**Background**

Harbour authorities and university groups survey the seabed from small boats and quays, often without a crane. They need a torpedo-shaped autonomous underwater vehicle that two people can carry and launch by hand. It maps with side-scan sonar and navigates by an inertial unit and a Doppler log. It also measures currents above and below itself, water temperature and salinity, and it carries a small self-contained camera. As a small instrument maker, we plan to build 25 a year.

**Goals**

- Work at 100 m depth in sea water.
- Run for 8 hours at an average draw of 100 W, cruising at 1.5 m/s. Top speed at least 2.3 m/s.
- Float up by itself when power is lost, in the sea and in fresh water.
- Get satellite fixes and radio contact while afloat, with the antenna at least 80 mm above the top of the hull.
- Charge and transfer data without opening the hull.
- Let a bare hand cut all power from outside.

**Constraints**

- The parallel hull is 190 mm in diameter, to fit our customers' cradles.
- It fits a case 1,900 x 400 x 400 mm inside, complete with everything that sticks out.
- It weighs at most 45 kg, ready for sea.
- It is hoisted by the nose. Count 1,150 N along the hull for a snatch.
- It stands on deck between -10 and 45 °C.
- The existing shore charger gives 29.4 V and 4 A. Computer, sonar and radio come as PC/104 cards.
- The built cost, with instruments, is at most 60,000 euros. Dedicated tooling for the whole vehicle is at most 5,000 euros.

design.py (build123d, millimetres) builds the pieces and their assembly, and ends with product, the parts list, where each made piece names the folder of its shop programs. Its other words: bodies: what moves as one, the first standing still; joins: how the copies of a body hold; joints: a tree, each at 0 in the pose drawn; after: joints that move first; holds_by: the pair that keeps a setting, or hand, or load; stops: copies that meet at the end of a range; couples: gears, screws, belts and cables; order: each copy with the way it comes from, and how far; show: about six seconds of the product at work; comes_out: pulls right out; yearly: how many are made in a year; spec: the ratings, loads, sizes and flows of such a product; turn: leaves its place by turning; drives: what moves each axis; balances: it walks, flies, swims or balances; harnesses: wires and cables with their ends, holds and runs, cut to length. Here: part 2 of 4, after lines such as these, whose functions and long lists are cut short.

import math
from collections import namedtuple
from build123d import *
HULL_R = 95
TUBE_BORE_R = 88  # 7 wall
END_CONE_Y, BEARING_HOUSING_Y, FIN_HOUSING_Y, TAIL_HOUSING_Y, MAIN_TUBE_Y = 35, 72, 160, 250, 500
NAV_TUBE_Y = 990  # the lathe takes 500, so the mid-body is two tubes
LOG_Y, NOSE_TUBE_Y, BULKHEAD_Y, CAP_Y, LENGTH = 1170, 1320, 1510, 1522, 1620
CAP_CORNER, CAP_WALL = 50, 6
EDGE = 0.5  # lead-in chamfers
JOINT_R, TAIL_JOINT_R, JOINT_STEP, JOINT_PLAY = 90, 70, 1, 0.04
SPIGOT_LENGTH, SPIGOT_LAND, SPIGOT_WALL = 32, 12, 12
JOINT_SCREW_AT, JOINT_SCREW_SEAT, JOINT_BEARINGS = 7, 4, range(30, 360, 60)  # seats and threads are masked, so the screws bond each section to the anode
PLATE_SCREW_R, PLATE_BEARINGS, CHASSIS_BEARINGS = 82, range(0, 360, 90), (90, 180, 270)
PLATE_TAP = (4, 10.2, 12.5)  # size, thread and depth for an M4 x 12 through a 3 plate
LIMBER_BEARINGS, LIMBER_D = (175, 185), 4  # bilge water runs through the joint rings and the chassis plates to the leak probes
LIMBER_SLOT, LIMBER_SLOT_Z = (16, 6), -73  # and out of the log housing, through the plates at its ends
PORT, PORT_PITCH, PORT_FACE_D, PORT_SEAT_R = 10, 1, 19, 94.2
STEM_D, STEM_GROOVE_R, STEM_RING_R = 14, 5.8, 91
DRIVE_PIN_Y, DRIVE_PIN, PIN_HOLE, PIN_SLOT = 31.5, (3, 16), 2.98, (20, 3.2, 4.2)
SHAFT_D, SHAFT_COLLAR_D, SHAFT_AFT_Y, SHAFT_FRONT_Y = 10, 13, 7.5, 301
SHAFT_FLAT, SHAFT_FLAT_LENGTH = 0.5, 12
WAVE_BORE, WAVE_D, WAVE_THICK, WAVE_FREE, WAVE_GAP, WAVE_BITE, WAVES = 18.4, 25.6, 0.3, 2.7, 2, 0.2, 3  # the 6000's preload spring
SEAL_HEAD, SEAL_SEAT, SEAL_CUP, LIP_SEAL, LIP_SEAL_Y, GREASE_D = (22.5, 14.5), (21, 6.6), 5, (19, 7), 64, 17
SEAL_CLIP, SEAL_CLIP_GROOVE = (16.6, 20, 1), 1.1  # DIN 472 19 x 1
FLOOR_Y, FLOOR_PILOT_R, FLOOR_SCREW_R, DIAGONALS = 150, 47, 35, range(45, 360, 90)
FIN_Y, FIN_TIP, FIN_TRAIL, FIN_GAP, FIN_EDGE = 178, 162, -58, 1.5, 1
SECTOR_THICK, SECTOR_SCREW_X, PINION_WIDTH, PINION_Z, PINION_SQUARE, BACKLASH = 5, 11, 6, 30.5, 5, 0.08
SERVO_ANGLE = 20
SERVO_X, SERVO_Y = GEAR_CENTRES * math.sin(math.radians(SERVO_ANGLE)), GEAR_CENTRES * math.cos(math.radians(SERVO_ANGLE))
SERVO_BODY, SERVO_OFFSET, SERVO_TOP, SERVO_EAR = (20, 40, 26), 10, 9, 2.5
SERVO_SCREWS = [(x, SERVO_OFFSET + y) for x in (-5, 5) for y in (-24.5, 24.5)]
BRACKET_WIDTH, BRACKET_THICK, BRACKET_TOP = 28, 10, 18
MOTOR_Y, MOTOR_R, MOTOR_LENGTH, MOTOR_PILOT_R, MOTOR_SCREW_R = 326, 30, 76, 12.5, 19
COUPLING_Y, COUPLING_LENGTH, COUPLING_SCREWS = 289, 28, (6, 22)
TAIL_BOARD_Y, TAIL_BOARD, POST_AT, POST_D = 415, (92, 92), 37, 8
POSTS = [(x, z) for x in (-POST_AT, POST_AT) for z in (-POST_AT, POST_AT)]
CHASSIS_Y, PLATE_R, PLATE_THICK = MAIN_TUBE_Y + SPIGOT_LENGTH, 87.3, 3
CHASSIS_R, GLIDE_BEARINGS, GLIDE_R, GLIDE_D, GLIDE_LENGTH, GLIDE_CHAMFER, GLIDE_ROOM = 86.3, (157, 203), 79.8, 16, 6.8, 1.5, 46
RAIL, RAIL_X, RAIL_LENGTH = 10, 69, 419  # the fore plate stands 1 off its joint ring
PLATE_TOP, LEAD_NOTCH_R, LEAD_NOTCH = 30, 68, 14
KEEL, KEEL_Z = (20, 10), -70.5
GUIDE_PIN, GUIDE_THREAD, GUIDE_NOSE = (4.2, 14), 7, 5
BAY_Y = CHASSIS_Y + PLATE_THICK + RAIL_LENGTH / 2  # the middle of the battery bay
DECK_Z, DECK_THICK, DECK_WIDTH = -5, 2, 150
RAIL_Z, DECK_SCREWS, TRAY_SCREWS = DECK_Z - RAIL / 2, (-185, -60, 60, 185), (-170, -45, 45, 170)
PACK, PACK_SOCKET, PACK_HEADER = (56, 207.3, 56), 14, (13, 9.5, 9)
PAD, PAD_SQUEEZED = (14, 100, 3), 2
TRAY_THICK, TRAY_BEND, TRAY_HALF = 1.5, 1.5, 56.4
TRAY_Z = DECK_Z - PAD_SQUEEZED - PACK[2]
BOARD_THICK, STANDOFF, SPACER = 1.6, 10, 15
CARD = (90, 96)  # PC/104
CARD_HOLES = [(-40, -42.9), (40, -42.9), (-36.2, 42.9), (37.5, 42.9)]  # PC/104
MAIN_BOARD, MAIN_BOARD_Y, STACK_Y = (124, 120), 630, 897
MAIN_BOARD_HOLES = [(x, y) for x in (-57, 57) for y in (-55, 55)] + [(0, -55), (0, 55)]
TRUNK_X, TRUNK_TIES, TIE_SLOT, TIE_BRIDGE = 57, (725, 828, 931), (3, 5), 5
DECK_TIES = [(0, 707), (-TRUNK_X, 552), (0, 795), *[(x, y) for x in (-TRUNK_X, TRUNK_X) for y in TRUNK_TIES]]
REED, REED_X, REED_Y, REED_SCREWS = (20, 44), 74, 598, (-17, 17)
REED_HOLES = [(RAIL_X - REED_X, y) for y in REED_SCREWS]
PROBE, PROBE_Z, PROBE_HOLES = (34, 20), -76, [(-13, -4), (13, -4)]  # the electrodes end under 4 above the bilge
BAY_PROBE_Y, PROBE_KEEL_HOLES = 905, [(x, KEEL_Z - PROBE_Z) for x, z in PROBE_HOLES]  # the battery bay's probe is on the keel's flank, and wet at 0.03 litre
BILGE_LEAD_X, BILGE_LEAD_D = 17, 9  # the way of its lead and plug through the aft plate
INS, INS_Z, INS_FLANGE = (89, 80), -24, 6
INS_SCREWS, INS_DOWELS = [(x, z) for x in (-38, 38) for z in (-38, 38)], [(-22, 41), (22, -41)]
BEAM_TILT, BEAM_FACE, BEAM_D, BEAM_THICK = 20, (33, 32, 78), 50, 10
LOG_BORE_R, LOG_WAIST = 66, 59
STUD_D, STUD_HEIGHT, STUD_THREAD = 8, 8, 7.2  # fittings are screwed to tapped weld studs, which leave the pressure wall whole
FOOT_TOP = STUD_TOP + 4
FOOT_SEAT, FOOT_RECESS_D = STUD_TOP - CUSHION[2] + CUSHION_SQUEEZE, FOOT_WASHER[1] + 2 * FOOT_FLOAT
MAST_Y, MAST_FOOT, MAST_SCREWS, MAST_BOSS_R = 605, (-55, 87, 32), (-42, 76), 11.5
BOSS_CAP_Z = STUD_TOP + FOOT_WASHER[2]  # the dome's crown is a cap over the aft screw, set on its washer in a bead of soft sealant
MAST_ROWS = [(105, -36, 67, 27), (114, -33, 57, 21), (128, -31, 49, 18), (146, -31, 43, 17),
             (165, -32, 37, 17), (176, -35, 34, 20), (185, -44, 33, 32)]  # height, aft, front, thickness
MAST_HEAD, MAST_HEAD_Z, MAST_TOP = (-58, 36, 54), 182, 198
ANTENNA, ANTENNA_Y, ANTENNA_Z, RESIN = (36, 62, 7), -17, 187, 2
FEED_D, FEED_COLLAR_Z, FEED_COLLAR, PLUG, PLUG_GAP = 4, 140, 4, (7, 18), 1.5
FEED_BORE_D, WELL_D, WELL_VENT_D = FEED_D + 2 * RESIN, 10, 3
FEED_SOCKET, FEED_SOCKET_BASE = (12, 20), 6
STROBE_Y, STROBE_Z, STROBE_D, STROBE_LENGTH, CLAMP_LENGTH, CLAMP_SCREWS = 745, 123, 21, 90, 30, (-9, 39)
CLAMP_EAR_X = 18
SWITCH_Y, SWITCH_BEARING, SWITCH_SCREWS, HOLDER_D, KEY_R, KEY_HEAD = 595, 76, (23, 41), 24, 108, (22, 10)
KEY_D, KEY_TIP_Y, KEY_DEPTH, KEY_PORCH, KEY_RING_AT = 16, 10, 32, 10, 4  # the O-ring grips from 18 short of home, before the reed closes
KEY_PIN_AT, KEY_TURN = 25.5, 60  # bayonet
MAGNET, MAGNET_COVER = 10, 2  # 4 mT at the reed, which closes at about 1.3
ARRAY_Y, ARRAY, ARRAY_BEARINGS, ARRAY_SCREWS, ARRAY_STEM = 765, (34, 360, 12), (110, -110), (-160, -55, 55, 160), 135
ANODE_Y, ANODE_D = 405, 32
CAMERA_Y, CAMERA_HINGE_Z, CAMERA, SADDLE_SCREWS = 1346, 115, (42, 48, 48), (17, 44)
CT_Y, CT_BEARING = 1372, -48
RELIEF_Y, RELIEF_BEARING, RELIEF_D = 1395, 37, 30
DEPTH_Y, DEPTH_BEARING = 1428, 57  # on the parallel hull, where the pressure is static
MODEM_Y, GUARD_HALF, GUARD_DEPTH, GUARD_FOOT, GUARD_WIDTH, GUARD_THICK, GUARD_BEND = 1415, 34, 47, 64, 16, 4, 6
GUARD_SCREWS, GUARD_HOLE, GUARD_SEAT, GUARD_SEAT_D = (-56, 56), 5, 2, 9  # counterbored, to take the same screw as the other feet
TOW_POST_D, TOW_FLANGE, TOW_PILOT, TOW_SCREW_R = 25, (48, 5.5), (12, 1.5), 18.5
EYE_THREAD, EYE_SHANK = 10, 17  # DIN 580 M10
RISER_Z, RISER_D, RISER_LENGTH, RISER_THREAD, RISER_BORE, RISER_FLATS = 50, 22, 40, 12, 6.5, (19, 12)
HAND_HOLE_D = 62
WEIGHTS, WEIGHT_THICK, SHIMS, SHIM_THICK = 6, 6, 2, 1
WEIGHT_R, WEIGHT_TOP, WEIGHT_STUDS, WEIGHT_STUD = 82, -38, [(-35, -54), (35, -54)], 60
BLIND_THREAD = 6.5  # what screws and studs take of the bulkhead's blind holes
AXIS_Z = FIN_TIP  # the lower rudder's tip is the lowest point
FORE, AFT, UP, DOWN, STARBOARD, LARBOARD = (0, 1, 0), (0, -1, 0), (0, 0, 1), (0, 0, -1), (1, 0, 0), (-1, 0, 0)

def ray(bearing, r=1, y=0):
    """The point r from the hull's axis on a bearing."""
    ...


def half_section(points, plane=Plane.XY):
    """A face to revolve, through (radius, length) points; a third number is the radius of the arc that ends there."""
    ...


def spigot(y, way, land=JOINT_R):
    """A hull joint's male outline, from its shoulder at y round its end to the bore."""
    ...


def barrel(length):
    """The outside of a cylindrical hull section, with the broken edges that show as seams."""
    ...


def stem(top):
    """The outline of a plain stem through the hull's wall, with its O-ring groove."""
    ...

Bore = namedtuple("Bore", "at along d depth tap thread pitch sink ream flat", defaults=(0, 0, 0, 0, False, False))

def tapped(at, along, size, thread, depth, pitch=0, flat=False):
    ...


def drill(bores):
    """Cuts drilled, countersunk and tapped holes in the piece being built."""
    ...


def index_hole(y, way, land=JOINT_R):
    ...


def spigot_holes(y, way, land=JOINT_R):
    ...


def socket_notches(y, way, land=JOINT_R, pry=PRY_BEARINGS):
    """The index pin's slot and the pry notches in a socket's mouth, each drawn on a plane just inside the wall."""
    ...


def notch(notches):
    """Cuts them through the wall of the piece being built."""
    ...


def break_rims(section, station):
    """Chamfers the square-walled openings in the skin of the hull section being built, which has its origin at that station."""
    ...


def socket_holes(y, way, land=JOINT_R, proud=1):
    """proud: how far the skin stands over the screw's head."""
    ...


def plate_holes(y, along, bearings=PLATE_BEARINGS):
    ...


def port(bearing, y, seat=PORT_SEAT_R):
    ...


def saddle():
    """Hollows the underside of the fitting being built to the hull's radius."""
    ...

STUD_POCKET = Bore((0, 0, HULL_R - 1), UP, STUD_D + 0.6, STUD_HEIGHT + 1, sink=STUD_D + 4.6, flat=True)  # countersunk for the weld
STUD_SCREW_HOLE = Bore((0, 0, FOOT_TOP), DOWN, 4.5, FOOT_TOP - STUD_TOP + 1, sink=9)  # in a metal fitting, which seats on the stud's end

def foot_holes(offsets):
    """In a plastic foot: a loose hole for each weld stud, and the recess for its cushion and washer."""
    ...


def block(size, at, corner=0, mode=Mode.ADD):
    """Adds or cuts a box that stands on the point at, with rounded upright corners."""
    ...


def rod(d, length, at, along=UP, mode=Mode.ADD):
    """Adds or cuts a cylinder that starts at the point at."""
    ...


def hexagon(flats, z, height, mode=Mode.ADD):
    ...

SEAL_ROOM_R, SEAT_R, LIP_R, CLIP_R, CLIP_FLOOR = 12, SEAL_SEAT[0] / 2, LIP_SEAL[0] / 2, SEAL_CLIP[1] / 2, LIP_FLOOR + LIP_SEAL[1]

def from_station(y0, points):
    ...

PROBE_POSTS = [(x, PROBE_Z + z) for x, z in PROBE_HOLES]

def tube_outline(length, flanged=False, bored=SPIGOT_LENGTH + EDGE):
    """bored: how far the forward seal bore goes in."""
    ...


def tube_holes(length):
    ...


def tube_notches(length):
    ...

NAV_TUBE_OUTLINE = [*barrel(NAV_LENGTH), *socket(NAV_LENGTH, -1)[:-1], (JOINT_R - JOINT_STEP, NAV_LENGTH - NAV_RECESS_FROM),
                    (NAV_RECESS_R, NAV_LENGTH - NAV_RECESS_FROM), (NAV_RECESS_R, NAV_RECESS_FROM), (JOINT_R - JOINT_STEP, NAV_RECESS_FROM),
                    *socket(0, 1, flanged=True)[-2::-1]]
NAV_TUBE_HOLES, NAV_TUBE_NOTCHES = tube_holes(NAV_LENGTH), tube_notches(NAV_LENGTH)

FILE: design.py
def make_navigation_tube():
    with BuildPart() as piece:
        revolve(half_section(NAV_TUBE_OUTLINE), Axis.Y)
        drill(NAV_TUBE_HOLES)
        notch(NAV_TUBE_NOTCHES)
        break_rims(piece, NAV_TUBE_Y)
    return piece.part


def beam_plane(side, end, up):
    """The face of one of the velocity log's transducers, in its housing."""
    lean = math.sin(math.radians(BEAM_TILT)) / math.sqrt(2)
    return Plane((side * BEAM_FACE[0], LOG_LENGTH / 2 + end * BEAM_FACE[1], up * BEAM_FACE[2]),
                 z_dir=(side * lean, end * lean, up * math.cos(math.radians(BEAM_TILT))))


LOG_LENGTH = NOSE_TUBE_Y - LOG_Y
BEAMS = [beam_plane(side, end, up) for up in (1, -1) for side in (-1, 1) for end in (-1, 1)]
LOG_OUTLINE = [
    *spigot(0, -1)[::-1], *barrel(LOG_LENGTH), *spigot(LOG_LENGTH, 1),
    (JOINT_R - SPIGOT_WALL, LOG_LENGTH / 2 + LOG_WAIST + 2), (LOG_BORE_R, LOG_LENGTH / 2 + LOG_WAIST - 2),
    (LOG_BORE_R, LOG_LENGTH / 2 - LOG_WAIST + 2), (JOINT_R - SPIGOT_WALL, LOG_LENGTH / 2 - LOG_WAIST - 2)]
LOG_HOLES = spigot_holes(0, -1) + spigot_holes(LOG_LENGTH, 1) + plate_holes(-SPIGOT_LENGTH, FORE) + plate_holes(LOG_LENGTH + SPIGOT_LENGTH, AFT)
BEAM_LEAD_D, BEAM_LEAD_DEPTH = 10, 18


def make_log_housing():
    with BuildPart() as piece:
        revolve(half_section(LOG_OUTLINE), Axis.Y)
        for beam in BEAMS:
            floor = beam.origin - beam.z_dir * BEAM_THICK
            rod(BEAM_D, 40, floor, beam.z_dir, Mode.SUBTRACT)
            rod(BEAM_LEAD_D, BEAM_LEAD_DEPTH, floor, -beam.z_dir, Mode.SUBTRACT)
        break_rims(piece, LOG_Y)
        drill(LOG_HOLES)
    return piece.part


NOSE_TUBE_OUTLINE = tube_outline(BULKHEAD_Y - NOSE_TUBE_Y)
NOSE_TUBE_HOLES, NOSE_TUBE_NOTCHES = tube_holes(BULKHEAD_Y - NOSE_TUBE_Y), tube_notches(BULKHEAD_Y - NOSE_TUBE_Y)
NOSE_PORTS = [(CT_Y, CT_BEARING), (MODEM_Y, 180), (DEPTH_Y, DEPTH_BEARING), (RELIEF_Y, RELIEF_BEARING)]
NOSE_TUBE_PORTS = [hole for y, b in NOSE_PORTS for hole in port(b, y - NOSE_TUBE_Y)]


def make_nose_tube():
    with BuildPart() as piece:
        revolve(half_section(NOSE_TUBE_OUTLINE), Axis.Y)
        drill(NOSE_TUBE_HOLES + NOSE_TUBE_PORTS)
        notch(NOSE_TUBE_NOTCHES)
        break_rims(piece, NOSE_TUBE_Y)
    return piece.part


BULKHEAD_THICK = CAP_Y - BULKHEAD_Y
BULKHEAD_OUTLINE = [
    (0, 0), (JOINT_R - SPIGOT_WALL, 0), *spigot(0, -1)[::-1], *barrel(BULKHEAD_THICK), (JOINT_R - 0.3, BULKHEAD_THICK),
    (JOINT_R - 0.3, BULKHEAD_THICK + SPIGOT_LAND), (JOINT_R - 1.3, BULKHEAD_THICK + SPIGOT_LAND + 1),
    (JOINT_R - 7, BULKHEAD_THICK + SPIGOT_LAND + 1), (JOINT_R - 7, BULKHEAD_THICK), (0, BULKHEAD_THICK)]
BULKHEAD_HOLES = [*spigot_holes(0, -1), index_hole(BULKHEAD_THICK, 1),
                  *[tapped(ray(b, JOINT_R, BULKHEAD_THICK + JOINT_SCREW_AT), -ray(b), 4, 8.5, 10) for b in JOINT_BEARINGS],
                  Bore((0, BULKHEAD_THICK, RISER_Z), AFT, STEM_D, BULKHEAD_THICK + 3, sink=15.6, ream=True),
                  Bore((0, BULKHEAD_THICK, 0), AFT, TOW_PILOT[0], TOW_PILOT[1] + EDGE, flat=True),
                  *[tapped(ray(b, TOW_SCREW_R, BULKHEAD_THICK), AFT, 4, BLIND_THREAD + 1.1, BLIND_THREAD + 2.2, flat=True) for b in DIAGONALS],
                  *[tapped((x, BULKHEAD_THICK, z), AFT, 5, BLIND_THREAD + 1.25, BLIND_THREAD + 2.5, flat=True) for x, z in WEIGHT_STUDS]]


def make_front_bulkhead():
    with BuildPart() as piece:
        revolve(half_section(BULKHEAD_OUTLINE), Axis.Y)
        drill(BULKHEAD_HOLES)
    return piece.part


CAP_LENGTH = LENGTH - CAP_Y
CAP_OUTLINE = [
    (JOINT_R + EDGE, 0), (HULL_R - EDGE, 0), (HULL_R, EDGE), (HULL_R, CAP_LENGTH - CAP_CORNER), (HULL_R - CAP_CORNER, CAP_LENGTH, -CAP_CORNER),
    (TOW_POST_D / 2, CAP_LENGTH), (TOW_POST_D / 2, CAP_LENGTH - CAP_WALL),
    (HULL_R - CAP_CORNER, CAP_LENGTH - CAP_WALL), (HULL_R - CAP_WALL, CAP_LENGTH - CAP_CORNER, CAP_CORNER - CAP_WALL),
    (HULL_R - CAP_WALL, SPIGOT_LAND + 3), (JOINT_R, SPIGOT_LAND + 2), (JOINT_R, EDGE)]
CAP_HOLES = socket_holes(0, 1) + [Bore(ray(b, HULL_R, 20), -ray(b), d, 8) for b, d in ((0, 4), (180, 8))]  # vent and drain
CAP_NOTCHES = socket_notches(0, 1, pry=())


def make_nose_cap():
    with BuildPart() as piece:
        revolve(half_section(CAP_OUTLINE), Axis.Y)
        rod(HAND_HOLE_D, CAP_CORNER, (0, CAP_LENGTH, RISER_Z), AFT, Mode.SUBTRACT)  # for finger and thumb at the data connector
        notch(CAP_NOTCHES)
        break_rims(piece, CAP_Y)
        drill(CAP_HOLES)
    return piece.part


TOW_LENGTH, TOW_R, TOW_PILOT_R = CAP_LENGTH + 1, TOW_POST_D / 2 - 0.15, TOW_PILOT[0] / 2 - 0.03
TOW_POST_OUTLINE = [
    (0, -TOW_PILOT[1]), (TOW_PILOT_R - EDGE, -TOW_PILOT[1]), (TOW_PILOT_R, EDGE - TOW_PILOT[1]), (TOW_PILOT_R, 0), (TOW_FLANGE[0] / 2, 0),
    (TOW_FLANGE[0] / 2, TOW_FLANGE[1]), (TOW_R + 2, TOW_FLANGE[1]), (TOW_R, TOW_FLANGE[1] + 2, 2), (TOW_R, TOW_LENGTH - 1), (TOW_R - 1, TOW_LENGTH), (0, TOW_LENGTH)]
TOW_POST_HOLES = [*[Bore(ray(b, TOW_SCREW_R), FORE, 4.5, TOW_FLANGE[1] + 1) for b in DIAGONALS],
                  tapped((0, TOW_LENGTH, 0), AFT, EYE_THREAD, EYE_SHANK + 3, EYE_SHANK + 7)]


def make_tow_post():
    """Carries the recovery eye's load to the bulkhead; the cap steadies its tip."""
    with BuildPart() as piece:
        revolve(half_section(TOW_POST_OUTLINE), Axis.Y)
        drill(TOW_POST_HOLES)
    return piece.part


RISER_END, RISER_RELIEF, RISER_NECK_R = -BULKHEAD_THICK - 9, 1 - BULKHEAD_THICK, RISER_THREAD / 2 - 1.2
RISER_OUTLINE = [
    (RISER_BORE / 2, RISER_END), (RISER_NECK_R, RISER_END), (RISER_THREAD / 2, RISER_END + 1.2), (RISER_THREAD / 2, RISER_RELIEF),
    (RISER_NECK_R, RISER_RELIEF), (RISER_NECK_R, TUBE_BORE_R - HULL_R), *from_station(HULL_R, stem(HULL_R)), (RISER_D / 2, 0),
    (RISER_D / 2, RISER_LENGTH - EDGE), (RISER_D / 2 - EDGE, RISER_LENGTH), (RISER_BORE / 2, RISER_LENGTH)]
RISER_HOLES = [tapped((0, 0, RISER_LENGTH), DOWN, PORT, 14, 24, PORT_PITCH)]


def make_connector_riser():
    """Brings the data connector up to the hand hole in the cap."""
    with BuildPart() as piece:
        revolve(half_section(RISER_OUTLINE, Plane.XZ), Axis.Z)
        with Locations(*[(side * (RISER_FLATS[0] + RISER_D) / 2, 0, RISER_LENGTH / 2) for side in (-1, 1)]):
            Box(RISER_D, RISER_D, RISER_FLATS[1], mode=Mode.SUBTRACT)
        drill(RISER_HOLES)
    return piece.part


# ======== Chassis. The Y of an upright plate points up.
PLATE_SCREWS = [(ray(b, PLATE_SCREW_R).X, ray(b, PLATE_SCREW_R).Z) for b in PLATE_BEARINGS]
CHASSIS_SCREWS = [(ray(b, PLATE_SCREW_R).X, ray(b, PLATE_SCREW_R).Z) for b in CHASSIS_BEARINGS]
BAR_SCREWS = [(-RAIL_X, RAIL_Z), (RAIL_X, RAIL_Z), (0, KEEL_Z)]
REED_POSTS = [REED_Y - BAY_Y + y for y in REED_SCREWS]
CLINCH_HOLE = 4.2
GLIDE_POSTS = [(ray(b, GLIDE_R).X, ray(b, GLIDE_R).Z) for b in GLIDE_BEARINGS]


def arch(sill):
    """The cable window in the top of a plate."""
    with BuildSketch() as sketch:
        Circle(74)
        with Locations((0, sill - 100)):
            Rectangle(200, 200, mode=Mode.SUBTRACT)
        fillet([v for v in sketch.vertices() if abs(v.Y - sill) < 0.01], 8)
    return sketch.sketch


def make_chassis_plate():
    """Open at the top and notched at the flanks, so that it slides past the antenna's and the arrays' leads."""
    with BuildPart() as piece:
        with BuildSketch() as sketch:
            Circle(CHASSIS_R)
            add(arch(4), mode=Mode.SUBTRACT)
            with Locations((0, PLATE_TOP + 100)):
                Rectangle(200, 200, mode=Mode.SUBTRACT)
            for b in ARRAY_BEARINGS:
                with Locations(Rot(0, 0, -b) * Pos(0, CHASSIS_R)):
                    SlotOverall(2 * (CHASSIS_R - LEAD_NOTCH_R), LEAD_NOTCH, rotation=90, mode=Mode.SUBTRACT)
            fillet([v for v in sketch.vertices() if v.Y > PLATE_TOP - 1 or v.Y < -1 and math.hypot(v.X, v.Y) > CHASSIS_R - 1], 2)
            for b in LIMBER_BEARINGS:
                with Locations(Rot(0, 0, -b) * Pos(0, CHASSIS_R)):
                    SlotCenterToCenter(2 * (CHASSIS_R - PLATE_SCREW_R), LIMBER_D, rotation=90, mode=Mode.SUBTRACT)
            with Locations(*GLIDE_POSTS):
                Circle(CLINCH_HOLE / 2, mode=Mode.SUBTRACT)
            with Locations((-BILGE_LEAD_X, KEEL_Z), (BILGE_LEAD_X, KEEL_Z)):
                Circle(BILGE_LEAD_D / 2, mode=Mode.SUBTRACT)
            with Locations((-28, -28), (28, -28)):
                Circle(18, mode=Mode.SUBTRACT)
            with Locations(*CHASSIS_SCREWS, *BAR_SCREWS):
                Circle(2.25, mode=Mode.SUBTRACT)
        extrude(amount=PLATE_THICK)
    return piece.part


GLIDE_BORE = CLINCH_HOLE + 0.1
GLIDE_OUTLINE = [(GLIDE_BORE / 2, 0), (GLIDE_D / 2 - GLIDE_CHAMFER, 0), (GLIDE_D / 2, GLIDE_CHAMFER), (GLIDE_D / 2, GLIDE_LENGTH - GLIDE_CHAMFER),
                 (GLIDE_D / 2 - GLIDE_CHAMFER, GLIDE_LENGTH), (GLIDE_BORE / 2, GLIDE_LENGTH)]


def make_chassis_glide():
    with BuildPart() as piece:
        revolve(half_section(GLIDE_OUTLINE, Plane.XZ), Axis.Z)
    return piece.part


INS_PLATE_THICK = 6
INS_PLATE_HOLES = [*[tapped((x, INS_Z + z, INS_PLATE_THICK), DOWN, 4, 7.5, 9) for x, z in INS_SCREWS],
                   *[Bore((x, INS_Z + z, INS_PLATE_THICK), DOWN, PIN_HOLE, 8, ream=True) for x, z in INS_DOWELS],
                   *[Bore((x, z, INS_PLATE_THICK), DOWN, 4.5, 7) for x, z in PLATE_SCREWS]]


def ins_plate_blank():
    with BuildSketch() as sketch:
        Circle(PLATE_R)
        add(arch(28), mode=Mode.SUBTRACT)
        with Locations((0, INS_Z)):
            Circle(34, mode=Mode.SUBTRACT)
        with Locations((0, LIMBER_SLOT_Z)):
            SlotOverall(*LIMBER_SLOT, mode=Mode.SUBTRACT)
    return sketch.sketch


def make_inertial_plate():
    with BuildPart() as piece:
        extrude(ins_plate_blank(), INS_PLATE_THICK)
        drill(INS_PLATE_HOLES)
    return piece.part


def make_card_plate():
    with BuildPart() as piece:
        with BuildSketch():
            Circle(PLATE_R)
            add(arch(51), mode=Mode.SUBTRACT)
            RectangleRounded(60, 72, 8, mode=Mode.SUBTRACT)
            with Locations((-55, 0), (55, 0)):
                RectangleRounded(28, 64, 10, mode=Mode.SUBTRACT)
            with Locations((0, LIMBER_SLOT_Z)):
                SlotOverall(*LIMBER_SLOT, mode=Mode.SUBTRACT)
            with Locations(*PLATE_SCREWS):
                Circle(2.25, mode=Mode.SUBTRACT)
            with Locations(*CARD_HOLES, *PROBE_POSTS):
                Circle(CLINCH_HOLE / 2, mode=Mode.SUBTRACT)
        extrude(amount=PLATE_THICK)
    return piece.part


BAR_END_HOLES = [tapped((0, way * RAIL_LENGTH / 2, 0), (0, -way, 0), *PLATE_TAP) for way in (-1, 1)]
RAIL_HOLES = BAR_END_HOLES + [tapped((0, y, RAIL / 2), DOWN, 3, 11, 12) for y in (*DECK_SCREWS, *TRAY_SCREWS, *REED_POSTS)]


def make_chassis_rail():
    with BuildPart() as piece:
        Box(RAIL, RAIL_LENGTH, RAIL)
        drill(RAIL_HOLES)
    return piece.part


KEEL_HOLES = BAR_END_HOLES + [tapped((KEEL[0] / 2, BAY_PROBE_Y - BAY_Y + y, 0), LARBOARD, 3, 7.5, 9.5) for y, z in PROBE_KEEL_HOLES]
KEEL_HOLES += [Bore((KEEL[0] / 2, BAY_PROBE_Y - BAY_Y, 0), LARBOARD, 6.5, 2)]  # clears the pins of the probe's socket


def make_keel_weight():
    """Fixed trim under the battery, which also ties the chassis plates."""
    with BuildPart() as piece:
        Box(KEEL[0], RAIL_LENGTH, KEEL[1])
        drill(KEEL_HOLES)
    return piece.part


DECK_LENGTH = RAIL_LENGTH - 2
TRAY_FLANGE_Z = DECK_Z - RAIL - TRAY_Z  # the flanges' top, over the tray's floor


def hat(plane, half, height, brim, thick, bend):
    """A hat section of sheet: its floor's inner face at 0 and half wide each way, its brims' far face at height."""
    right = [(half, 0), (half, height), (brim, height), (brim, height - thick), (half + thick, height - thick), (half + thick, -thick)]
    with BuildSketch(plane) as sketch:
        Polygon(*right[::-1], *[(-x, y) for x, y in right], align=None)
        for corners, radius in (((right[0], right[4]), bend), ((right[1], right[5]), bend + thick)):
            fillet([v for v in sketch.vertices() if any(math.dist((abs(v.X), v.Y), c) < 0.01 for c in corners)], radius)
    return sketch.sketch


def make_battery_tray():
    with BuildPart() as piece:
        extrude(hat(Plane.XZ, TRAY_HALF, TRAY_FLANGE_Z, DECK_WIDTH / 2, TRAY_THICK, TRAY_BEND), DECK_LENGTH / 2, both=True)
        with Locations(*[(x, y, TRAY_FLANGE_Z) for x in (-RAIL_X, RAIL_X) for y in TRAY_SCREWS]):
            Hole(1.9)
    return piece.part


DECK_POSTS = [(x, MAIN_BOARD_Y - BAY_Y + y) for x, y in MAIN_BOARD_HOLES] + [(x, STACK_Y - BAY_Y + y) for x, y in CARD_HOLES]


def make_deck():
    with BuildPart() as piece:
        with BuildSketch():
            RectangleRounded(DECK_WIDTH, DECK_LENGTH, 3)
            RectangleRounded(84, 48, 6, mode=Mode.SUBTRACT)  # over the packs' sockets
            with Locations((0, MAIN_BOARD_Y - BAY_Y), (0, STACK_Y - BAY_Y)):
                RectangleRounded(36, 90, 6, mode=Mode.SUBTRACT)
            with Locations(*[(x, y) for x in (-RAIL_X, RAIL_X) for y in DECK_SCREWS], *[(RAIL_X, y) for y in REED_POSTS]):
                Circle(1.7, mode=Mode.SUBTRACT)
            with Locations(*[(x, y - BAY_Y) for x, y in DECK_TIES]), GridLocations(TIE_BRIDGE + TIE_SLOT[0], 0, 2, 1):
                Rectangle(*TIE_SLOT, mode=Mode.SUBTRACT)
            with Locations(*DECK_POSTS):
                Circle(CLINCH_HOLE / 2, mode=Mode.SUBTRACT)
        extrude(amount=DECK_THICK)
    return piece.part


def make_battery_pad():
    with BuildPart() as piece:
        block(PAD, (0, 0, 0), 2)
    return piece.part


def trim_plate(thick):
    with BuildPart() as piece:
        with BuildSketch() as sketch:
            Circle(WEIGHT_R)
            with Locations((0, WEIGHT_TOP + 100)):
                Rectangle(200, 200, mode=Mode.SUBTRACT)
            fillet(sketch.vertices().group_by(Axis.Y)[-1], 3)
            with Locations(*WEIGHT_STUDS):
                Circle(3, mode=Mode.SUBTRACT)
        extrude(amount=thick)
    return piece.part


def make_trim_weight():
    return trim_plate(WEIGHT_THICK)


def make_trim_shim():
    return trim_plate(SHIM_THICK)


def bare_board(size, holes):
    with BuildPart() as piece:
        with BuildSketch():
            RectangleRounded(*size, 2)
            with Locations(*holes):
                Circle(1.6, mode=Mode.SUBTRACT)
        extrude(amount=BOARD_THICK)
    return piece.part


def make_main_board():
    return bare_board(MAIN_BOARD, MAIN_BOARD_HOLES)


def make_tail_board():
    return bare_board(TAIL_BOARD, POSTS)


def make_nose_board():
    return bare_board(CARD, CARD_HOLES)


def make_reed_board():
    return bare_board(REED, REED_HOLES)


def make_leak_probe():
    return bare_board(PROBE, PROBE_HOLES + PROBE_KEEL_HOLES)


# ======== Fittings. Each is drawn on top of a hull whose axis is its Y axis.
FOOT_BLANK = 18  # a foot's height before it is hollowed to the hull


def resin_room():
    """The antenna's pocket, less the four pips that hold it off the floor, and the feed's bore down to its collar."""
    with BuildPart() as room:
        block((ANTENNA[0] + 2 * RESIN, ANTENNA[1] + 2 * RESIN, MAST_TOP - ANTENNA_Z + RESIN), (0, ANTENNA_Y, ANTENNA_Z - RESIN), 8 + RESIN)
        rod(FEED_BORE_D, ANTENNA_Z - FEED_COLLAR_Z - FEED_COLLAR, (0, 0, ANTENNA_Z), DOWN)
        with Locations((0, ANTENNA_Y, ANTENNA_Z - RESIN / 2)), GridLocations(ANTENNA[0] - 12, ANTENNA[1] - 12, 2, 2):
            Cylinder(2, RESIN, mode=Mode.SUBTRACT)
    return room.part


def make_mast():
    aft, front, width = MAST_HEAD
    with BuildPart() as piece:
        with BuildSketch(Plane.XY.offset(MAST_HEAD_Z)) as head:
            with BuildLine():
                Polyline((-width / 2, -10), (-width / 2, aft), (width / 2, aft), (width / 2, -10))
                EllipticalCenterArc((0, -10), width / 2, front + 10, 0, arc_size=180)
            make_face()
            fillet(head.vertices().group_by(Axis.Y)[0], 6)
        extrude(amount=MAST_TOP - MAST_HEAD_Z)
        chamfer(piece.edges().group_by(Axis.Z)[-1], 2)
        fillet(piece.edges().group_by(Axis.Z)[0], 3)
        with BuildSketch(Plane((0, (MAST_FOOT[0] + MAST_FOOT[1]) / 2, FOOT_TOP))):
            RectangleRounded(MAST_FOOT[2], MAST_FOOT[1] - MAST_FOOT[0], 12)
        extrude(amount=-FOOT_BLANK)
        fillet([e for e in piece.edges() if abs(e.center().Z - FOOT_TOP) < 0.01], 2)
        with Locations((0, MAST_SCREWS[0], FOOT_TOP - 1)):
            Sphere(MAST_BOSS_R)
        for z, trail, lead, thick in MAST_ROWS:
            with BuildSketch(Plane((0, (trail + lead) / 2, z))):
                Ellipse((lead - trail) / 2, thick / 2, rotation=90)
        loft()
        saddle()
        add(resin_room(), mode=Mode.SUBTRACT)
        for d, top in ((FEED_BORE_D, ANTENNA_Z), (FEED_SOCKET[0] + 3, PORT_SEAT_R + FEED_SOCKET[1] + 1),
                       (PORT_FACE_D + 2, PORT_SEAT_R + FEED_SOCKET_BASE + 1)):
            rod(d, top, (0, 0, 0), mode=Mode.SUBTRACT)
        with BuildSketch():  # the well is eight-sided, so that its roof prints without support
            RegularPolygon(WELL_D / 2, 8, major_radius=False, rotation=22.5)
        extrude(amount=FEED_COLLAR_Z, mode=Mode.SUBTRACT)
        for z in (FEED_COLLAR_Z - 2, HULL_R):  # the well's vent and drain, by which it is rinsed
            rod(WELL_VENT_D, MAST_FOOT[2], (0, 0, z), LARBOARD, Mode.SUBTRACT)
        drill(foot_holes(MAST_SCREWS))
    return piece.part


def make_boss_cap():
    """Closes the mast's domed boss; a hook in its flood hole lifts it out."""
    r, hole, hollow = FOOT_RECESS_D / 2 - 0.1, 1, 6
    rim, crown = (FOOT_TOP - 1 + math.sqrt(MAST_BOSS_R**2 - x**2) for x in (r, hole))
    with BuildPart() as piece:
        revolve(half_section([(hollow, BOSS_CAP_Z), (r - EDGE, BOSS_CAP_Z), (r, BOSS_CAP_Z + 1), (r, rim), (hole, crown, -MAST_BOSS_R),
                              (hole, BOSS_CAP_Z + 10), (hollow, BOSS_CAP_Z + 4)], Plane.XZ), Axis.Z)
    return piece.part


def make_strobe_clamp():
    with BuildPart() as piece:
        block((24, CLAMP_LENGTH + 40, FOOT_BLANK), (0, CLAMP_LENGTH / 2, FOOT_TOP - FOOT_BLANK), 6)
        block((20, CLAMP_LENGTH, 9), (0, CLAMP_LENGTH / 2, FOOT_TOP))
        rod(STROBE_D + 7, CLAMP_LENGTH, (0, 0, STROBE_Z), FORE)
        block((16, 14, 12), (CLAMP_EAR_X - 3, CLAMP_LENGTH / 2, STROBE_Z - 6), 3)
        rod(STROBE_D, CLAMP_LENGTH, (0, 3, STROBE_Z), FORE, Mode.SUBTRACT)
        rod(10, 3, (0, 0, STROBE_Z), FORE, Mode.SUBTRACT)
        block((30, CLAMP_LENGTH, 2), (15, CLAMP_LENGTH / 2, STROBE_Z - 1), mode=Mode.SUBTRACT)  # the slit
        rod(3.4, 12, (CLAMP_EAR_X, CLAMP_LENGTH / 2, STROBE_Z - 6), mode=Mode.SUBTRACT)
        saddle()
        drill(foot_holes(CLAMP_SCREWS))
    return piece.part


KEY_MOUTH_Y, HOLDER_LENGTH, KEY_SLOT = KEY_TIP_Y - KEY_DEPTH, KEY_DEPTH + 4, DRIVE_PIN[0] + 0.5

def make_switch_holder():
    foot = SWITCH_SCREWS[1] + 11 - KEY_MOUTH_Y
    with BuildPart() as piece:
        block((HOLDER_D, foot, FOOT_BLANK), (0, KEY_MOUTH_Y + foot / 2, FOOT_TOP - FOOT_BLANK))
        fillet(piece.edges().filter_by(Axis.Z).group_by(Axis.Y)[-1], 10)
        block((HOLDER_D, HOLDER_LENGTH, KEY_R - FOOT_TOP), (0, KEY_MOUTH_Y + HOLDER_LENGTH / 2, FOOT_TOP))
        rod(HOLDER_D, HOLDER_LENGTH, (0, KEY_MOUTH_Y, KEY_R), FORE)
        bore = [(0, 0), (KEY_D / 2 + EDGE, 0), (KEY_D / 2 + EDGE, KEY_PORCH - 1), (KEY_D / 2, KEY_PORCH + 1), (KEY_D / 2, KEY_DEPTH + 1), (0, KEY_DEPTH + 1)]
        revolve(half_section(bore, Plane((0, KEY_MOUTH_Y, KEY_R))), Axis((0, 0, KEY_R), FORE), mode=Mode.SUBTRACT)
        rod(3, HOLDER_D, (0, KEY_TIP_Y - 1, KEY_R), STARBOARD, Mode.SUBTRACT)  # lets the water out
        with BuildSketch(Plane((0, KEY_TIP_Y - KEY_PIN_AT, KEY_R), STARBOARD, AFT)):  # the bayonet's slot
            Polygon((0, 0), (0, HOLDER_D), (ray(-KEY_TURN, HOLDER_D).X, ray(-KEY_TURN, HOLDER_D).Z), align=None)
            Rectangle(KEY_SLOT, HOLDER_D, align=(Align.CENTER, Align.MIN))
        extrude(amount=KEY_SLOT / 2, both=True, mode=Mode.SUBTRACT)
        with BuildSketch(Plane((0, KEY_TIP_Y - KEY_PIN_AT + KEY_SLOT / 2, KEY_R), STARBOARD, AFT)):
            Rectangle(KEY_SLOT, HOLDER_D, KEY_TURN, align=(Align.CENTER, Align.MIN))
        extrude(amount=KEY_PORCH, mode=Mode.SUBTRACT)
        saddle()
        drill(foot_holes(SWITCH_SCREWS))
    return piece.part


KEY_BODY_R, KEY_GROOVE_R, KEY_BORE_R, KEY_BORE = KEY_D / 2 - 0.15, KEY_D / 2 - 1.2, MAGNET / 2 - 0.08, MAGNET + MAGNET_COVER
KEY_LENGTH = KEY_DEPTH + KEY_HEAD[1]
KEY_OUTLINE = [
    (KEY_BORE_R, 0), (KEY_BODY_R - EDGE, 0), (KEY_BODY_R, 1), (KEY_BODY_R, KEY_RING_AT - 1), (KEY_GROOVE_R, KEY_RING_AT - 1),
    (KEY_GROOVE_R, KEY_RING_AT + 1), (KEY_BODY_R, KEY_RING_AT + 1), (KEY_BODY_R, KEY_DEPTH), (KEY_HEAD[0] / 2, KEY_DEPTH),
    (KEY_HEAD[0] / 2, KEY_LENGTH - 1), (KEY_HEAD[0] / 2 - 1, KEY_LENGTH), (0, KEY_LENGTH), (0, KEY_BORE), (KEY_BORE_R, KEY_BORE)]
KEY_HOLES = [Bore((0, HOLDER_D / 2, KEY_PIN_AT), AFT, DRIVE_PIN[0] - 0.1, DRIVE_PIN[1] + 0.7, ream=True)]


def make_switch_key():
    """Carries the magnet that holds the reed switch closed; turned out of its bayonet and pulled, it cuts the vehicle's own supply, but not the camera's or the strobe's."""
    with BuildPart() as piece:
        revolve(half_section(KEY_OUTLINE, Plane.XZ), Axis.Z)
        drill(KEY_HOLES)
    return piece.part


FINGERS, FINGER, FORK_HALF = (-3.2, 3.2), 3, 8  # action camera hinge


def make_camera_saddle():
    with BuildPart() as piece:
        block((36, 66, FOOT_BLANK), (0, 22, FOOT_TOP - FOOT_BLANK), 6)
        block((2 * FORK_HALF, 15, CAMERA_HINGE_Z - FOOT_TOP), (0, 0, FOOT_TOP))
        rod(15, 2 * FORK_HALF, (-FORK_HALF, 0, CAMERA_HINGE_Z), STARBOARD)
        for x in FINGERS:
            block((FINGER + 0.1, 16, 20), (x, 0, FOOT_TOP), mode=Mode.SUBTRACT)
        rod(5.3, 2 * FORK_HALF, (-FORK_HALF, 0, CAMERA_HINGE_Z), STARBOARD, Mode.SUBTRACT)
        with BuildSketch(Plane((FORK_HALF, 0, CAMERA_HINGE_Z), z_dir=STARBOARD)):  # keeps the nut from turning
            Circle(7)
            RegularPolygon(4.2, 6, major_radius=False, mode=Mode.SUBTRACT)
        extrude(amount=6)
        saddle()
        drill(foot_holes(SADDLE_SCREWS))
    return piece.part


def make_guard_pad():
    """Seats a flat foot of the guard on the round hull, round its weld stud."""
    with BuildPart() as piece:
        block((GUARD_WIDTH + 2, GUARD_WIDTH + 2, STUD_HEIGHT + 1), (0, 0, HULL_R - 1), 1)
        saddle()
        drill([STUD_POCKET])
    return piece.part


GUARD_SEATS = [Bore((x, 0, GUARD_DEPTH - GUARD_THICK), UP, GUARD_SEAT_D, GUARD_THICK - GUARD_SEAT, flat=True) for x in GUARD_SCREWS]


def make_transducer_guard():
    with BuildPart() as piece:
        extrude(hat(Plane.XZ, GUARD_HALF, GUARD_DEPTH, GUARD_FOOT, GUARD_THICK, GUARD_BEND), GUARD_WIDTH / 2, both=True)
        with Locations(*[(x, 0, GUARD_DEPTH) for x in GUARD_SCREWS]):
            Hole(GUARD_HOLE / 2)
        drill(GUARD_SEATS)
    return piece.part


# ======== Bought parts
def shank(d, length):
    return [(0, -length), (0.39 * d, -length), (d / 2, 0.11 * d - length)]


def cap_screw(d, length):
    head, key = {3: (5.5, 2.5), 4: (7, 3)}[d]
    with BuildPart() as piece:
        revolve(half_section([*shank(d, length), (d / 2, 0), (head / 2, 0), (head / 2, 0.9 * d), (0.45 * head, d), (0, d)], Plane.XZ), Axis.Z)
        hexagon(key, 0.45 * d, d, Mode.SUBTRACT)
    return piece.part


def flush_screw(d, length):
    with BuildPart() as piece:
        revolve(half_section([*shank(d, length), (d / 2, -0.62 * d), (1.12 * d, 0), (0, 0)], Plane.XZ), Axis.Z)
        hexagon({3: 2, 4: 2.5}[d], -0.44 * d, d, Mode.SUBTRACT)
    return piece.part


def button_screw(d, length):
    with BuildPart() as piece:
        revolve(half_section([*shank(d, length), (d / 2, 0), (0.95 * d, 0), (0.95 * d, d / 12), (0.4 * d, 0.55 * d, -d), (0, 0.55 * d)], Plane.XZ), Axis.Z)
        hexagon({3: 2, 4: 2.5}[d], 0.22 * d, d, Mode.SUBTRACT)
    return piece.part


def set_screw(d, length):
    with BuildPart() as piece:
        revolve(half_section([*shank(d, length), (d / 2, 0), (0, 0)], Plane.XZ), Axis.Z)
        hexagon(d / 2, -d / 2, d, Mode.SUBTRACT)
    return piece.part


def nut(d, flats, height, collar=0):
    with BuildPart() as piece:
        hexagon(flats, 0, height)
        rod(0.92 * flats, height + collar, (0, 0, 0))
        rod(d, height + collar, (0, 0, 0), mode=Mode.SUBTRACT)
    return piece.part


def make_propeller_nut():
    with BuildPart() as piece:
        hexagon(13, 0, 6.4)
        revolve(half_section([(0, 0), (6.15, 0), (6.15, 9.85), (0, 16, -6.15)], Plane.XZ), Axis.Z)
        rod(8, 9.6, (0, 0, 0), mode=Mode.SUBTRACT)
    return piece.part


def ring(bore, outside, height):
    with BuildPart() as piece:
        rod(outside, height, (0, 0, 0))
        if bore:
            rod(bore, height, (0, 0, 0), mode=Mode.SUBTRACT)
    return piece.part


def o_ring(bore, cord):
    with BuildPart() as piece:
        Torus((bore + cord) / 2, cord / 2)
    return piece.part


def bearing_ring(bore, outside, width, inner):
    """One ring of a deep-groove ball bearing; the row of balls is drawn as a ridge on the inner ring"""
    split_r = bore / 2 + 0.16 * (outside - bore)
    r, far, half = (split_r, bore / 2, 1) if inner else (split_r + 0.3, outside / 2, 1.02)
    with BuildPart() as piece:
        revolve(half_section([(far, 0), (r, 0), (r, width / 2 - half), (r + 1, width / 2 - half), (r + 1, width / 2 + half),
                              (r, width / 2 + half), (r, width), (far, width)], Plane.XZ), Axis.Z)
    return piece.part


def make_wave_spring():
    """As fitted, pressing on the floating bearing's outer ring; free, it stands WAVE_FREE high."""
    rise = (WAVE_GAP + WAVE_BITE - WAVE_THICK) / 2
    rims = [Edge.make_spline([(r * math.cos(a), r * math.sin(a), rise + rise * math.cos(WAVES * a)) for a in (k * math.pi / 18 for k in range(36))], periodic=True)
            for r in (WAVE_BORE / 2, WAVE_D / 2)]
    with BuildPart() as piece:
        add(Solid.extrude(Face.make_surface_from_curves(*rims), (0, 0, WAVE_THICK)))
    return piece.part


def make_shaft_clip():
    with BuildPart() as piece:
        add(ring(9, 18.5, 1.1))
        block((12, 7.6, 1.1), (6, 0, 0), mode=Mode.SUBTRACT)
    return piece.part


def make_seal_clip():
    with BuildPart() as piece:
        add(ring(*SEAL_CLIP))
        block((12, 5, SEAL_CLIP[2]), (6, 0, 0), mode=Mode.SUBTRACT)
    return piece.part


def make_face_seal_head():
    """The rubber bellows grips the shaft, and its spring presses the turning face on the seat."""
    r, length, grip = SEAL_HEAD[0] / 2, SEAL_HEAD[1], SHAFT_D / 2 - 0.05
    with BuildPart() as piece:
        revolve(half_section([(grip, 0), (r, 0), (r, 1.5), (9, 1.5), (9, 9), (r, 9), (r, length - 2), (8, length - 2), (8, length),
                              (6, length), (6, 6), (grip, 6)], Plane.XZ), Axis.Z)
    return piece.part


def make_face_seal_seat():
    r, length = SEAT_R + 0.04, SEAL_SEAT[1]
    with BuildPart() as piece:
        revolve(half_section([(5.5, 0), (9, 0), (9, length - SEAL_CUP), (r, length - SEAL_CUP), (r, length), (5.5, length)], Plane.XZ), Axis.Z)
    return piece.part


def make_weld_stud():
    """As welded: its end has melted into the curved skin until its whole rim bears."""
    melt = HULL_R - math.sqrt(HULL_R**2 - (STUD_D / 2)**2)
    with BuildPart() as piece:
        rod(STUD_D, STUD_HEIGHT + melt, (0, 0, -melt))
        rod(4, STUD_THREAD, (0, 0, STUD_HEIGHT), DOWN, Mode.SUBTRACT)
    return piece.part


def make_weight_stud():
    with BuildPart() as piece:
        revolve(half_section([*shank(5, WEIGHT_STUD), (2.5, 0), (0, 0)], Plane.XZ), Axis.Z)
    return piece.part


def make_chassis_stud():
    """Its nose picks up the chassis plate from 1.7 off centre."""
    r, length = GUIDE_PIN[0] / 2, GUIDE_PIN[1]
    with BuildPart() as piece:
        revolve(half_section([*shank(4, GUIDE_THREAD), (2, 0), (r, 0), (r, length - GUIDE_NOSE), (0.5, length), (0, length)], Plane.XZ), Axis.Z)
        rod(1.5, 2 * r, (-r, 0, length - GUIDE_NOSE - 2), STARBOARD, Mode.SUBTRACT)  # for a tommy bar
    return piece.part


def make_recovery_eye():
    with BuildPart() as piece:
        revolve(half_section([*shank(EYE_THREAD, EYE_SHANK), (EYE_THREAD / 2, 0), (12.5, 0), (12.5, 3), (8, 8), (0, 8)], Plane.XZ), Axis.Z)
        with Locations((0, 0, 22.5)):
            Torus(17.4, 4.9, rotation=(90, 0, 0))
    return piece.part


def make_anode():
    with BuildPart() as piece:
        rod(ANODE_D, FOOT_TOP - HULL_R, (0, 0, HULL_R))
        fillet(piece.edges().group_by(Axis.Z)[-1], 8)
        drill([STUD_POCKET, STUD_SCREW_HOLE])
    return piece.part


def make_card_spacer():
    with BuildPart() as piece:
        hexagon(5, 0, SPACER)
        rod(3, 6, (0, 0, 0), DOWN)
        rod(3, 8, (0, 0, SPACER), DOWN, Mode.SUBTRACT)
    return piece.part


def make_coupling():
    with BuildPart() as piece:
        rod(25, COUPLING_LENGTH, (0, 0, 0), FORE)
        revolve(half_section([(10.5, 11), (13, 11), (13, 17), (10.5, 17)]), Axis.Y, mode=Mode.SUBTRACT)
        rod(SHAFT_D, COUPLING_LENGTH / 2, (0, 0, 0), FORE, Mode.SUBTRACT)
        rod(8, COUPLING_LENGTH, (0, 0, 0), FORE, Mode.SUBTRACT)
        for y in COUPLING_SCREWS:
            rod(4, 13, (0, y, 0), mode=Mode.SUBTRACT)
    return piece.part


def make_motor_stator():
    with BuildPart() as piece:
        rod(2 * MOTOR_R, MOTOR_LENGTH, (0, 0, 0), FORE)
        chamfer(piece.edges().filter_by(GeomType.CIRCLE), 1)
        rod(2 * MOTOR_PILOT_R - 0.03, 2, (0, 0, 0), AFT)
        rod(8.1, MOTOR_LENGTH - 2, (0, -2, 0), FORE, Mode.SUBTRACT)
        rod(31, 52, (0, 11, 0), FORE, Mode.SUBTRACT)
        for b in DIAGONALS:
            rod(4, 8, ray(b, MOTOR_SCREW_R), FORE, Mode.SUBTRACT)
    return piece.part


def make_motor_rotor():
    with BuildPart() as piece:
        rod(8, MOTOR_LENGTH + 16.9, (0, -21, 0), FORE)
        rod(30, 51.8, (0, 11.1, 0), FORE)
        block((8, 16, 2), (0, -13, 4 - SHAFT_FLAT), mode=Mode.SUBTRACT)
    return piece.part


def make_servo_case():
    with BuildPart() as piece:
        block(SERVO_BODY, (0, SERVO_OFFSET, SERVO_TOP - SERVO_BODY[2]), 3.2)
        block((18, 55, SERVO_EAR), (0, SERVO_OFFSET, 0), 2)
        for x, y in SERVO_SCREWS:
            rod(3.4, SERVO_EAR, (x, y, 0), mode=Mode.SUBTRACT)
        rod(8.06, 10, (0, 0, SERVO_TOP), DOWN, Mode.SUBTRACT)
        rod(12.2, 3.1, (0, 0, SERVO_TOP - 12.05), mode=Mode.SUBTRACT)
    return piece.part


OUTPUT_TOP = PINION_Z + PINION_WIDTH - BRACKET_TOP - 0.3


def make_servo_output():
    with BuildPart() as piece:
        rod(12, 3, (0, 0, SERVO_TOP - 12))
        rod(8, PINION_Z - BRACKET_TOP, (0, 0, 0))
        block((PINION_SQUARE - 0.14, PINION_SQUARE - 0.14, OUTPUT_TOP), (0, 0, 0), 0.3)
        rod(3, 8.5, (0, 0, OUTPUT_TOP), DOWN, Mode.SUBTRACT)
    return piece.part


def make_battery_pack():
    with BuildPart() as piece:
        block(PACK, (0, 0, 0))
        fillet(piece.edges().filter_by(Axis.Y), 3)
        block(PACK_HEADER, (0, PACK[1] / 2 - PACK_SOCKET, PACK[2]), 1)  # JST VH socket
    return piece.part


def card(*parts):
    """A PC/104 card, with its chips, its sockets and any stacking bus as (x, y, width, length, height)."""
    with BuildPart() as piece:
        add(bare_board(CARD, CARD_HOLES))
        for x, y, *size in parts:
            block(size, (x, y, BOARD_THICK if size[2] > 0 else 0))
    return piece.part


BUS = (-39, 0, 9, 74, SPACER)
LOG_SOCKETS = [(-side * (14 - 7 * end), up * (19 + 7 * end)) for up in (1, -1) for side in (-1, 1) for end in (-1, 1)]


def make_computer_card():
    return card(BUS, (4, 0, 40, 40, 9), (22, -44, 10, 8, 7), (-6, -44, 22, 8, 6), (16, 38, 16, 20, 13.5), (35, 0, 10, 22, 2))


def make_sonar_card():
    return card(BUS, (0, -10, 24, 24, 3), (-18, 22, 14, 14, 10), (18, 22, 14, 14, 10), (-22, 43, 8, 10, 8), (24, 43, 8, 10, 8))


def make_radio_card():
    return card((-39, 0, 9, 74, 11), (12, -18, 45, 41, 10), (-18, 20, 17, 22, 3), (24, 22, 20, 16, 3), (0, 43, 8, 10, 8))


def make_log_card():
    return card((0, 0, 28, 28, 3), (-24, 24, 16, 16, 9), (-24, -24, 16, 16, 9), (41, 18, 8, 12, 6), *[(x, y, 3, 3, -1.3) for x, y in LOG_SOCKETS])


def make_modem_card():
    return card((0, 14, 24, 24, 3), (-16, -20, 24, 24, 12), (41, -18, 8, 13, 7), (22, -44, 10, 8, 7))


def make_inertial_unit():
    with BuildPart() as piece:
        block((INS[0] + 1, INS[0] + 1, INS_FLANGE), (0, 0, 0), 7)
        rod(*INS, (0, 0, 0))
        chamfer(piece.edges().group_by(Axis.Z)[-1], 3)
        block((14, 8, 4), (0, 28, INS[1]))
        for spots, d in ((INS_SCREWS, 4.5), (INS_DOWELS, 3.1)):
            for x, y in spots:
                rod(d, INS_FLANGE, (x, y, 0), mode=Mode.SUBTRACT)
    return piece.part


def port_unit(thread, outline):
    """A unit that screws into an M10 x 1 port, with the groove of a face O-ring in its shoulder."""
    with BuildPart() as piece:
        revolve(half_section([(0, -thread), (PORT / 2, -thread), (PORT / 2, 0), (5.9, 0), (5.9, 1.15), (8, 1.15), (8, 0), (9, 0), *outline], Plane.XZ), Axis.Z)
    return piece.part


def make_vacuum_plug():
    with BuildPart() as piece:
        add(port_unit(7, [(9, 4), (8, 5), (0, 5)]))
        hexagon(5, 1.5, 4, Mode.SUBTRACT)
    return piece.part


def make_water_probe():
    with BuildPart() as piece:
        add(port_unit(7, [(9, 5), (6, 8), (6, 26), (9, 30), (9, 46), (8, 47), (0, 47)]))
        rod(7, 20, (0, -10, 38), FORE, Mode.SUBTRACT)  # the conductivity cell
    return piece.part


def make_modem_transducer():
    return port_unit(7, [(9, 3), (19, 3), (19, 41), (11, 49, -8), (0, 49)])


DEPTH_BODY = 15  # from its seat inward


def make_depth_sensor():
    with BuildPart() as piece:
        add(port_unit(7, [(9, 2), (7, 3), (1.5, 3), (1.5, 1), (0, 1)]))
        rod(8.5, DEPTH_BODY, (0, 0, 0), DOWN)
        for x in (-4.5, 4.5):  # for a pin spanner
            rod(2, 2, (x, 0, 3), DOWN, Mode.SUBTRACT)
    return piece.part


def make_relief_valve():
    """Lets the gas of a venting cell out through a 6 bore; the sea holds it shut. Its poppet and spring are not drawn"""
    r = RELIEF_D / 2
    with BuildPart() as piece:
        add(port_unit(7, [(9, 1.2), (r, 1.2), (r, 4.5), (r - 1.5, 6), (0, 6)]))
        rod(6, 9, (0, 0, 2), DOWN, Mode.SUBTRACT)
        with PolarLocations(r - 5, 6):
            rod(3, 3, (0, 0, 3), mode=Mode.SUBTRACT)
    return piece.part


def make_antenna_socket():
    """Holds the sea's pressure by itself, so that the hull stays tight without the mast."""
    r, height = FEED_SOCKET[0] / 2, FEED_SOCKET[1]
    with BuildPart() as piece:
        add(port_unit(7, [(9, FEED_SOCKET_BASE), (r, FEED_SOCKET_BASE), (r, height), (PLUG[0] / 2 + 1.5, height), (PLUG[0] / 2 + 0.05, height - 2.5),
                          (PLUG[0] / 2 + 0.05, FEED_SOCKET_BASE), (0, FEED_SOCKET_BASE)]))
        for x in (-9, 9):  # spanner flats
            block((2, 18, FEED_SOCKET_BASE), (x, 0, 2), mode=Mode.SUBTRACT)
    return piece.part


def make_data_connector():
    return port_unit(12, [(9, 8), (7.7, 8), (7.7, 16), (11, 16), (11, 42), (7.7, 44), (6, 62), (0, 62)])


def make_sonar_array():
    with BuildPart() as piece:
        block((*ARRAY[:2], ARRAY[2] + 5), (0, 0, HULL_R - 5), 15)
        fillet(piece.edges().group_by(Axis.Z)[-1], 6)
        saddle()
        revolve(half_section([(0, TUBE_BORE_R), *stem(HULL_R + 1), (0, HULL_R + 1)], Plane.XZ.offset(-ARRAY_STEM)), Axis((0, ARRAY_STEM, 0), UP))
        drill(foot_holes(ARRAY_SCREWS))
    return piece.part


def make_antenna():
    """Drawn from where its feed leaves its underside. It lies 92 above the hull, with only resin and ASA between it and the sky."""
    tip = PORT_SEAT_R + FEED_SOCKET_BASE + PLUG_GAP - ANTENNA_Z
    with BuildPart() as piece:
        block(ANTENNA, (0, ANTENNA_Y, 0), 8)
        rod(FEED_D, -tip, (0, 0, tip))
        rod(FEED_BORE_D - 0.1, FEED_COLLAR, (0, 0, FEED_COLLAR_Z - ANTENNA_Z))
        rod(*PLUG, (0, 0, tip))
        chamfer(piece.edges().group_by(Axis.Z)[0], EDGE)
    return piece.part


def make_mast_potting():
    with BuildPart() as piece:
        add(resin_room())
        add(Pos(0, 0, ANTENNA_Z) * make_antenna(), mode=Mode.SUBTRACT)
    return piece.part


def make_strobe():
    r = STROBE_D / 2
    with BuildPart() as piece:
        revolve(half_section([(0, -4), (4, -4), (4, 0), (r, 0), (r, 32), (r + 2, 34), (r + 2, STROBE_LENGTH - 10),
                              (r - 8, STROBE_LENGTH, -10), (0, STROBE_LENGTH)], Plane.XZ), Axis.Z)
    return piece.part


def make_camera():
    """Drawn from its hinge, which lies low behind the case."""
    width, length, height = CAMERA
    with BuildPart() as piece:
        block(CAMERA, (0, 10 + length / 2, -7))
        fillet(piece.edges(), 6)
        for x in FINGERS:
            rod(15, FINGER, (x - FINGER / 2, 0, 0), STARBOARD)
            block((FINGER, 16, 13), (x, 8, -6))
        rod(5.3, width, (-width / 2, 0, 0), STARBOARD, Mode.SUBTRACT)
        rod(28, 7, (0, 10 + length, 23), FORE)  # lens port
        rod(22, 1, (0, 16 + length, 23), FORE, Mode.SUBTRACT)
        block((16, 26, 26), (0, 20, height - 30), 2)  # door latch
        rod(9, 4, (8, length - 2, height - 7))  # shutter button
        rod(11, 5, (0, 10, 16), AFT)  # menu button
    return piece.part


def make_thumb_screw():
    with BuildPart() as piece:
        revolve(half_section([*shank(5, 22), (2.5, 0), (4.5, 0), (4.5, 10), (7.5, 12), (7.5, 20), (0, 20)], Plane.XZ), Axis.Z)
        with PolarLocations(8.5, 6):
            rod(4, 10, (0, 0, 10), mode=Mode.SUBTRACT)
    return piece.part


# ======== Places
def at(station, bearing=0):
    return Pos(0, station, AXIS_Z) * Rot(0, bearing, 0)


def facing(point, way):
    return Location(Plane(point, z_dir=way))


LOOKS_AFT, LOOKS_FORE, FLIP = Rot(90, 0, 0), Location(Plane((0, 0, 0), LARBOARD, FORE)), Rot(180, 0, 0)
DRIVES = [at(FIN_Y, 0), at(FIN_Y, 90)]  # rudder, elevator
FINS = [at(FIN_Y, b) for b in (0, 180, 90, 270)]
SERVOS = [d * Pos(SERVO_X, SERVO_Y, BRACKET_TOP) for d in DRIVES]
IN_MESH = Rot(0, 0, 270 - SERVO_ANGLE)
PINION_TOP = PINION_Z + PINION_WIDTH - BRACKET_TOP
HULL_JOINTS = [(MAIN_TUBE_Y, -1), (MAIN_TUBE_Y, 1), (NAV_TUBE_Y, -1), (NAV_TUBE_Y, 1), (LOG_Y, -1), (NOSE_TUBE_Y, 1), (BULKHEAD_Y, -1)]
SCREW_ROWS = [(TAIL_HOUSING_Y, 1, TAIL_JOINT_R), *[(y, way, JOINT_R) for y, way in HULL_JOINTS], (CAP_Y, 1, JOINT_R)]
BAY = at(BAY_Y)
PACKS = [BAY * Pos(side * (PACK[0] / 2 + 0.2), end * (PACK[1] / 2 + 0.1), TRAY_Z) * Rot(0, 0, 90 + 90 * end) for end in (-1, 1) for side in (-1, 1)]
AFT_PLATE = at(CHASSIS_Y + PLATE_THICK) * LOOKS_AFT
FORE_PLATE = at(CHASSIS_Y + PLATE_THICK + RAIL_LENGTH) * LOOKS_FORE
GLIDES = [FORE_PLATE * Pos(x, y, PLATE_THICK) * FLIP for x, y in GLIDE_POSTS]
PADS = [*[p * Pos(0, -10, DECK_Z - TRAY_Z - PAD[2]) for p in PACKS],
        *[p * Pos(0, TRAY_Z + 9, -PAD[2]) * Rot(0, 0, 90) for p in (AFT_PLATE, FORE_PLATE)]]
INS_PLATE = at(LOG_Y - SPIGOT_LENGTH) * LOOKS_AFT
INS_SEAT = INS_PLATE * Pos(0, INS_Z, INS_PLATE_THICK)
CARD_PLATE = at(NOSE_TUBE_Y + SPIGOT_LENGTH) * LOOKS_FORE
DECK_CARDS = [at(STACK_Y) * Pos(0, 0, DECK_Z + STANDOFF + k * (SPACER + BOARD_THICK)) for k in range(3)]
NOSE_CARDS = [CARD_PLATE * Pos(0, 0, STANDOFF + k * (SPACER + BOARD_THICK)) for k in range(3)]
MAIN_BOARD_AT = at(MAIN_BOARD_Y) * Pos(0, 0, DECK_Z + STANDOFF)
REED_BOARD_AT = at(REED_Y) * Pos(REED_X, 0, DECK_Z + DECK_THICK + SPACER)
TAIL_BOARD_AT = at(TAIL_BOARD_Y) * LOOKS_FORE
AFT_PROBE_SEAT = at(MAIN_TUBE_Y - SPIGOT_LENGTH - SPACER) * LOOKS_AFT * Pos(0, PROBE_Z)  # in the tail's sump, where the moving seals drain
PROBES = [AFT_PROBE_SEAT * Pos(0, 0, BOARD_THICK) * Rot(0, 180, 0), CARD_PLATE * Pos(0, PROBE_Z, STANDOFF),
          at(BAY_PROBE_Y) * Location(Plane((KEEL[0] / 2, 0, PROBE_Z), FORE, STARBOARD))]
SCREWED_BOARDS = [(TAIL_BOARD_AT, POSTS), (MAIN_BOARD_AT, MAIN_BOARD_HOLES), (DECK_CARDS[2], CARD_HOLES), (NOSE_CARDS[2], CARD_HOLES),
                  (AFT_PROBE_SEAT, PROBE_HOLES), (PROBES[1], PROBE_HOLES), (REED_BOARD_AT, REED_HOLES), (PROBES[2], PROBE_KEEL_HOLES)]
TRANSDUCERS = [at(LOG_Y) * Location(beam.offset(-BEAM_THICK)) for beam in BEAMS]
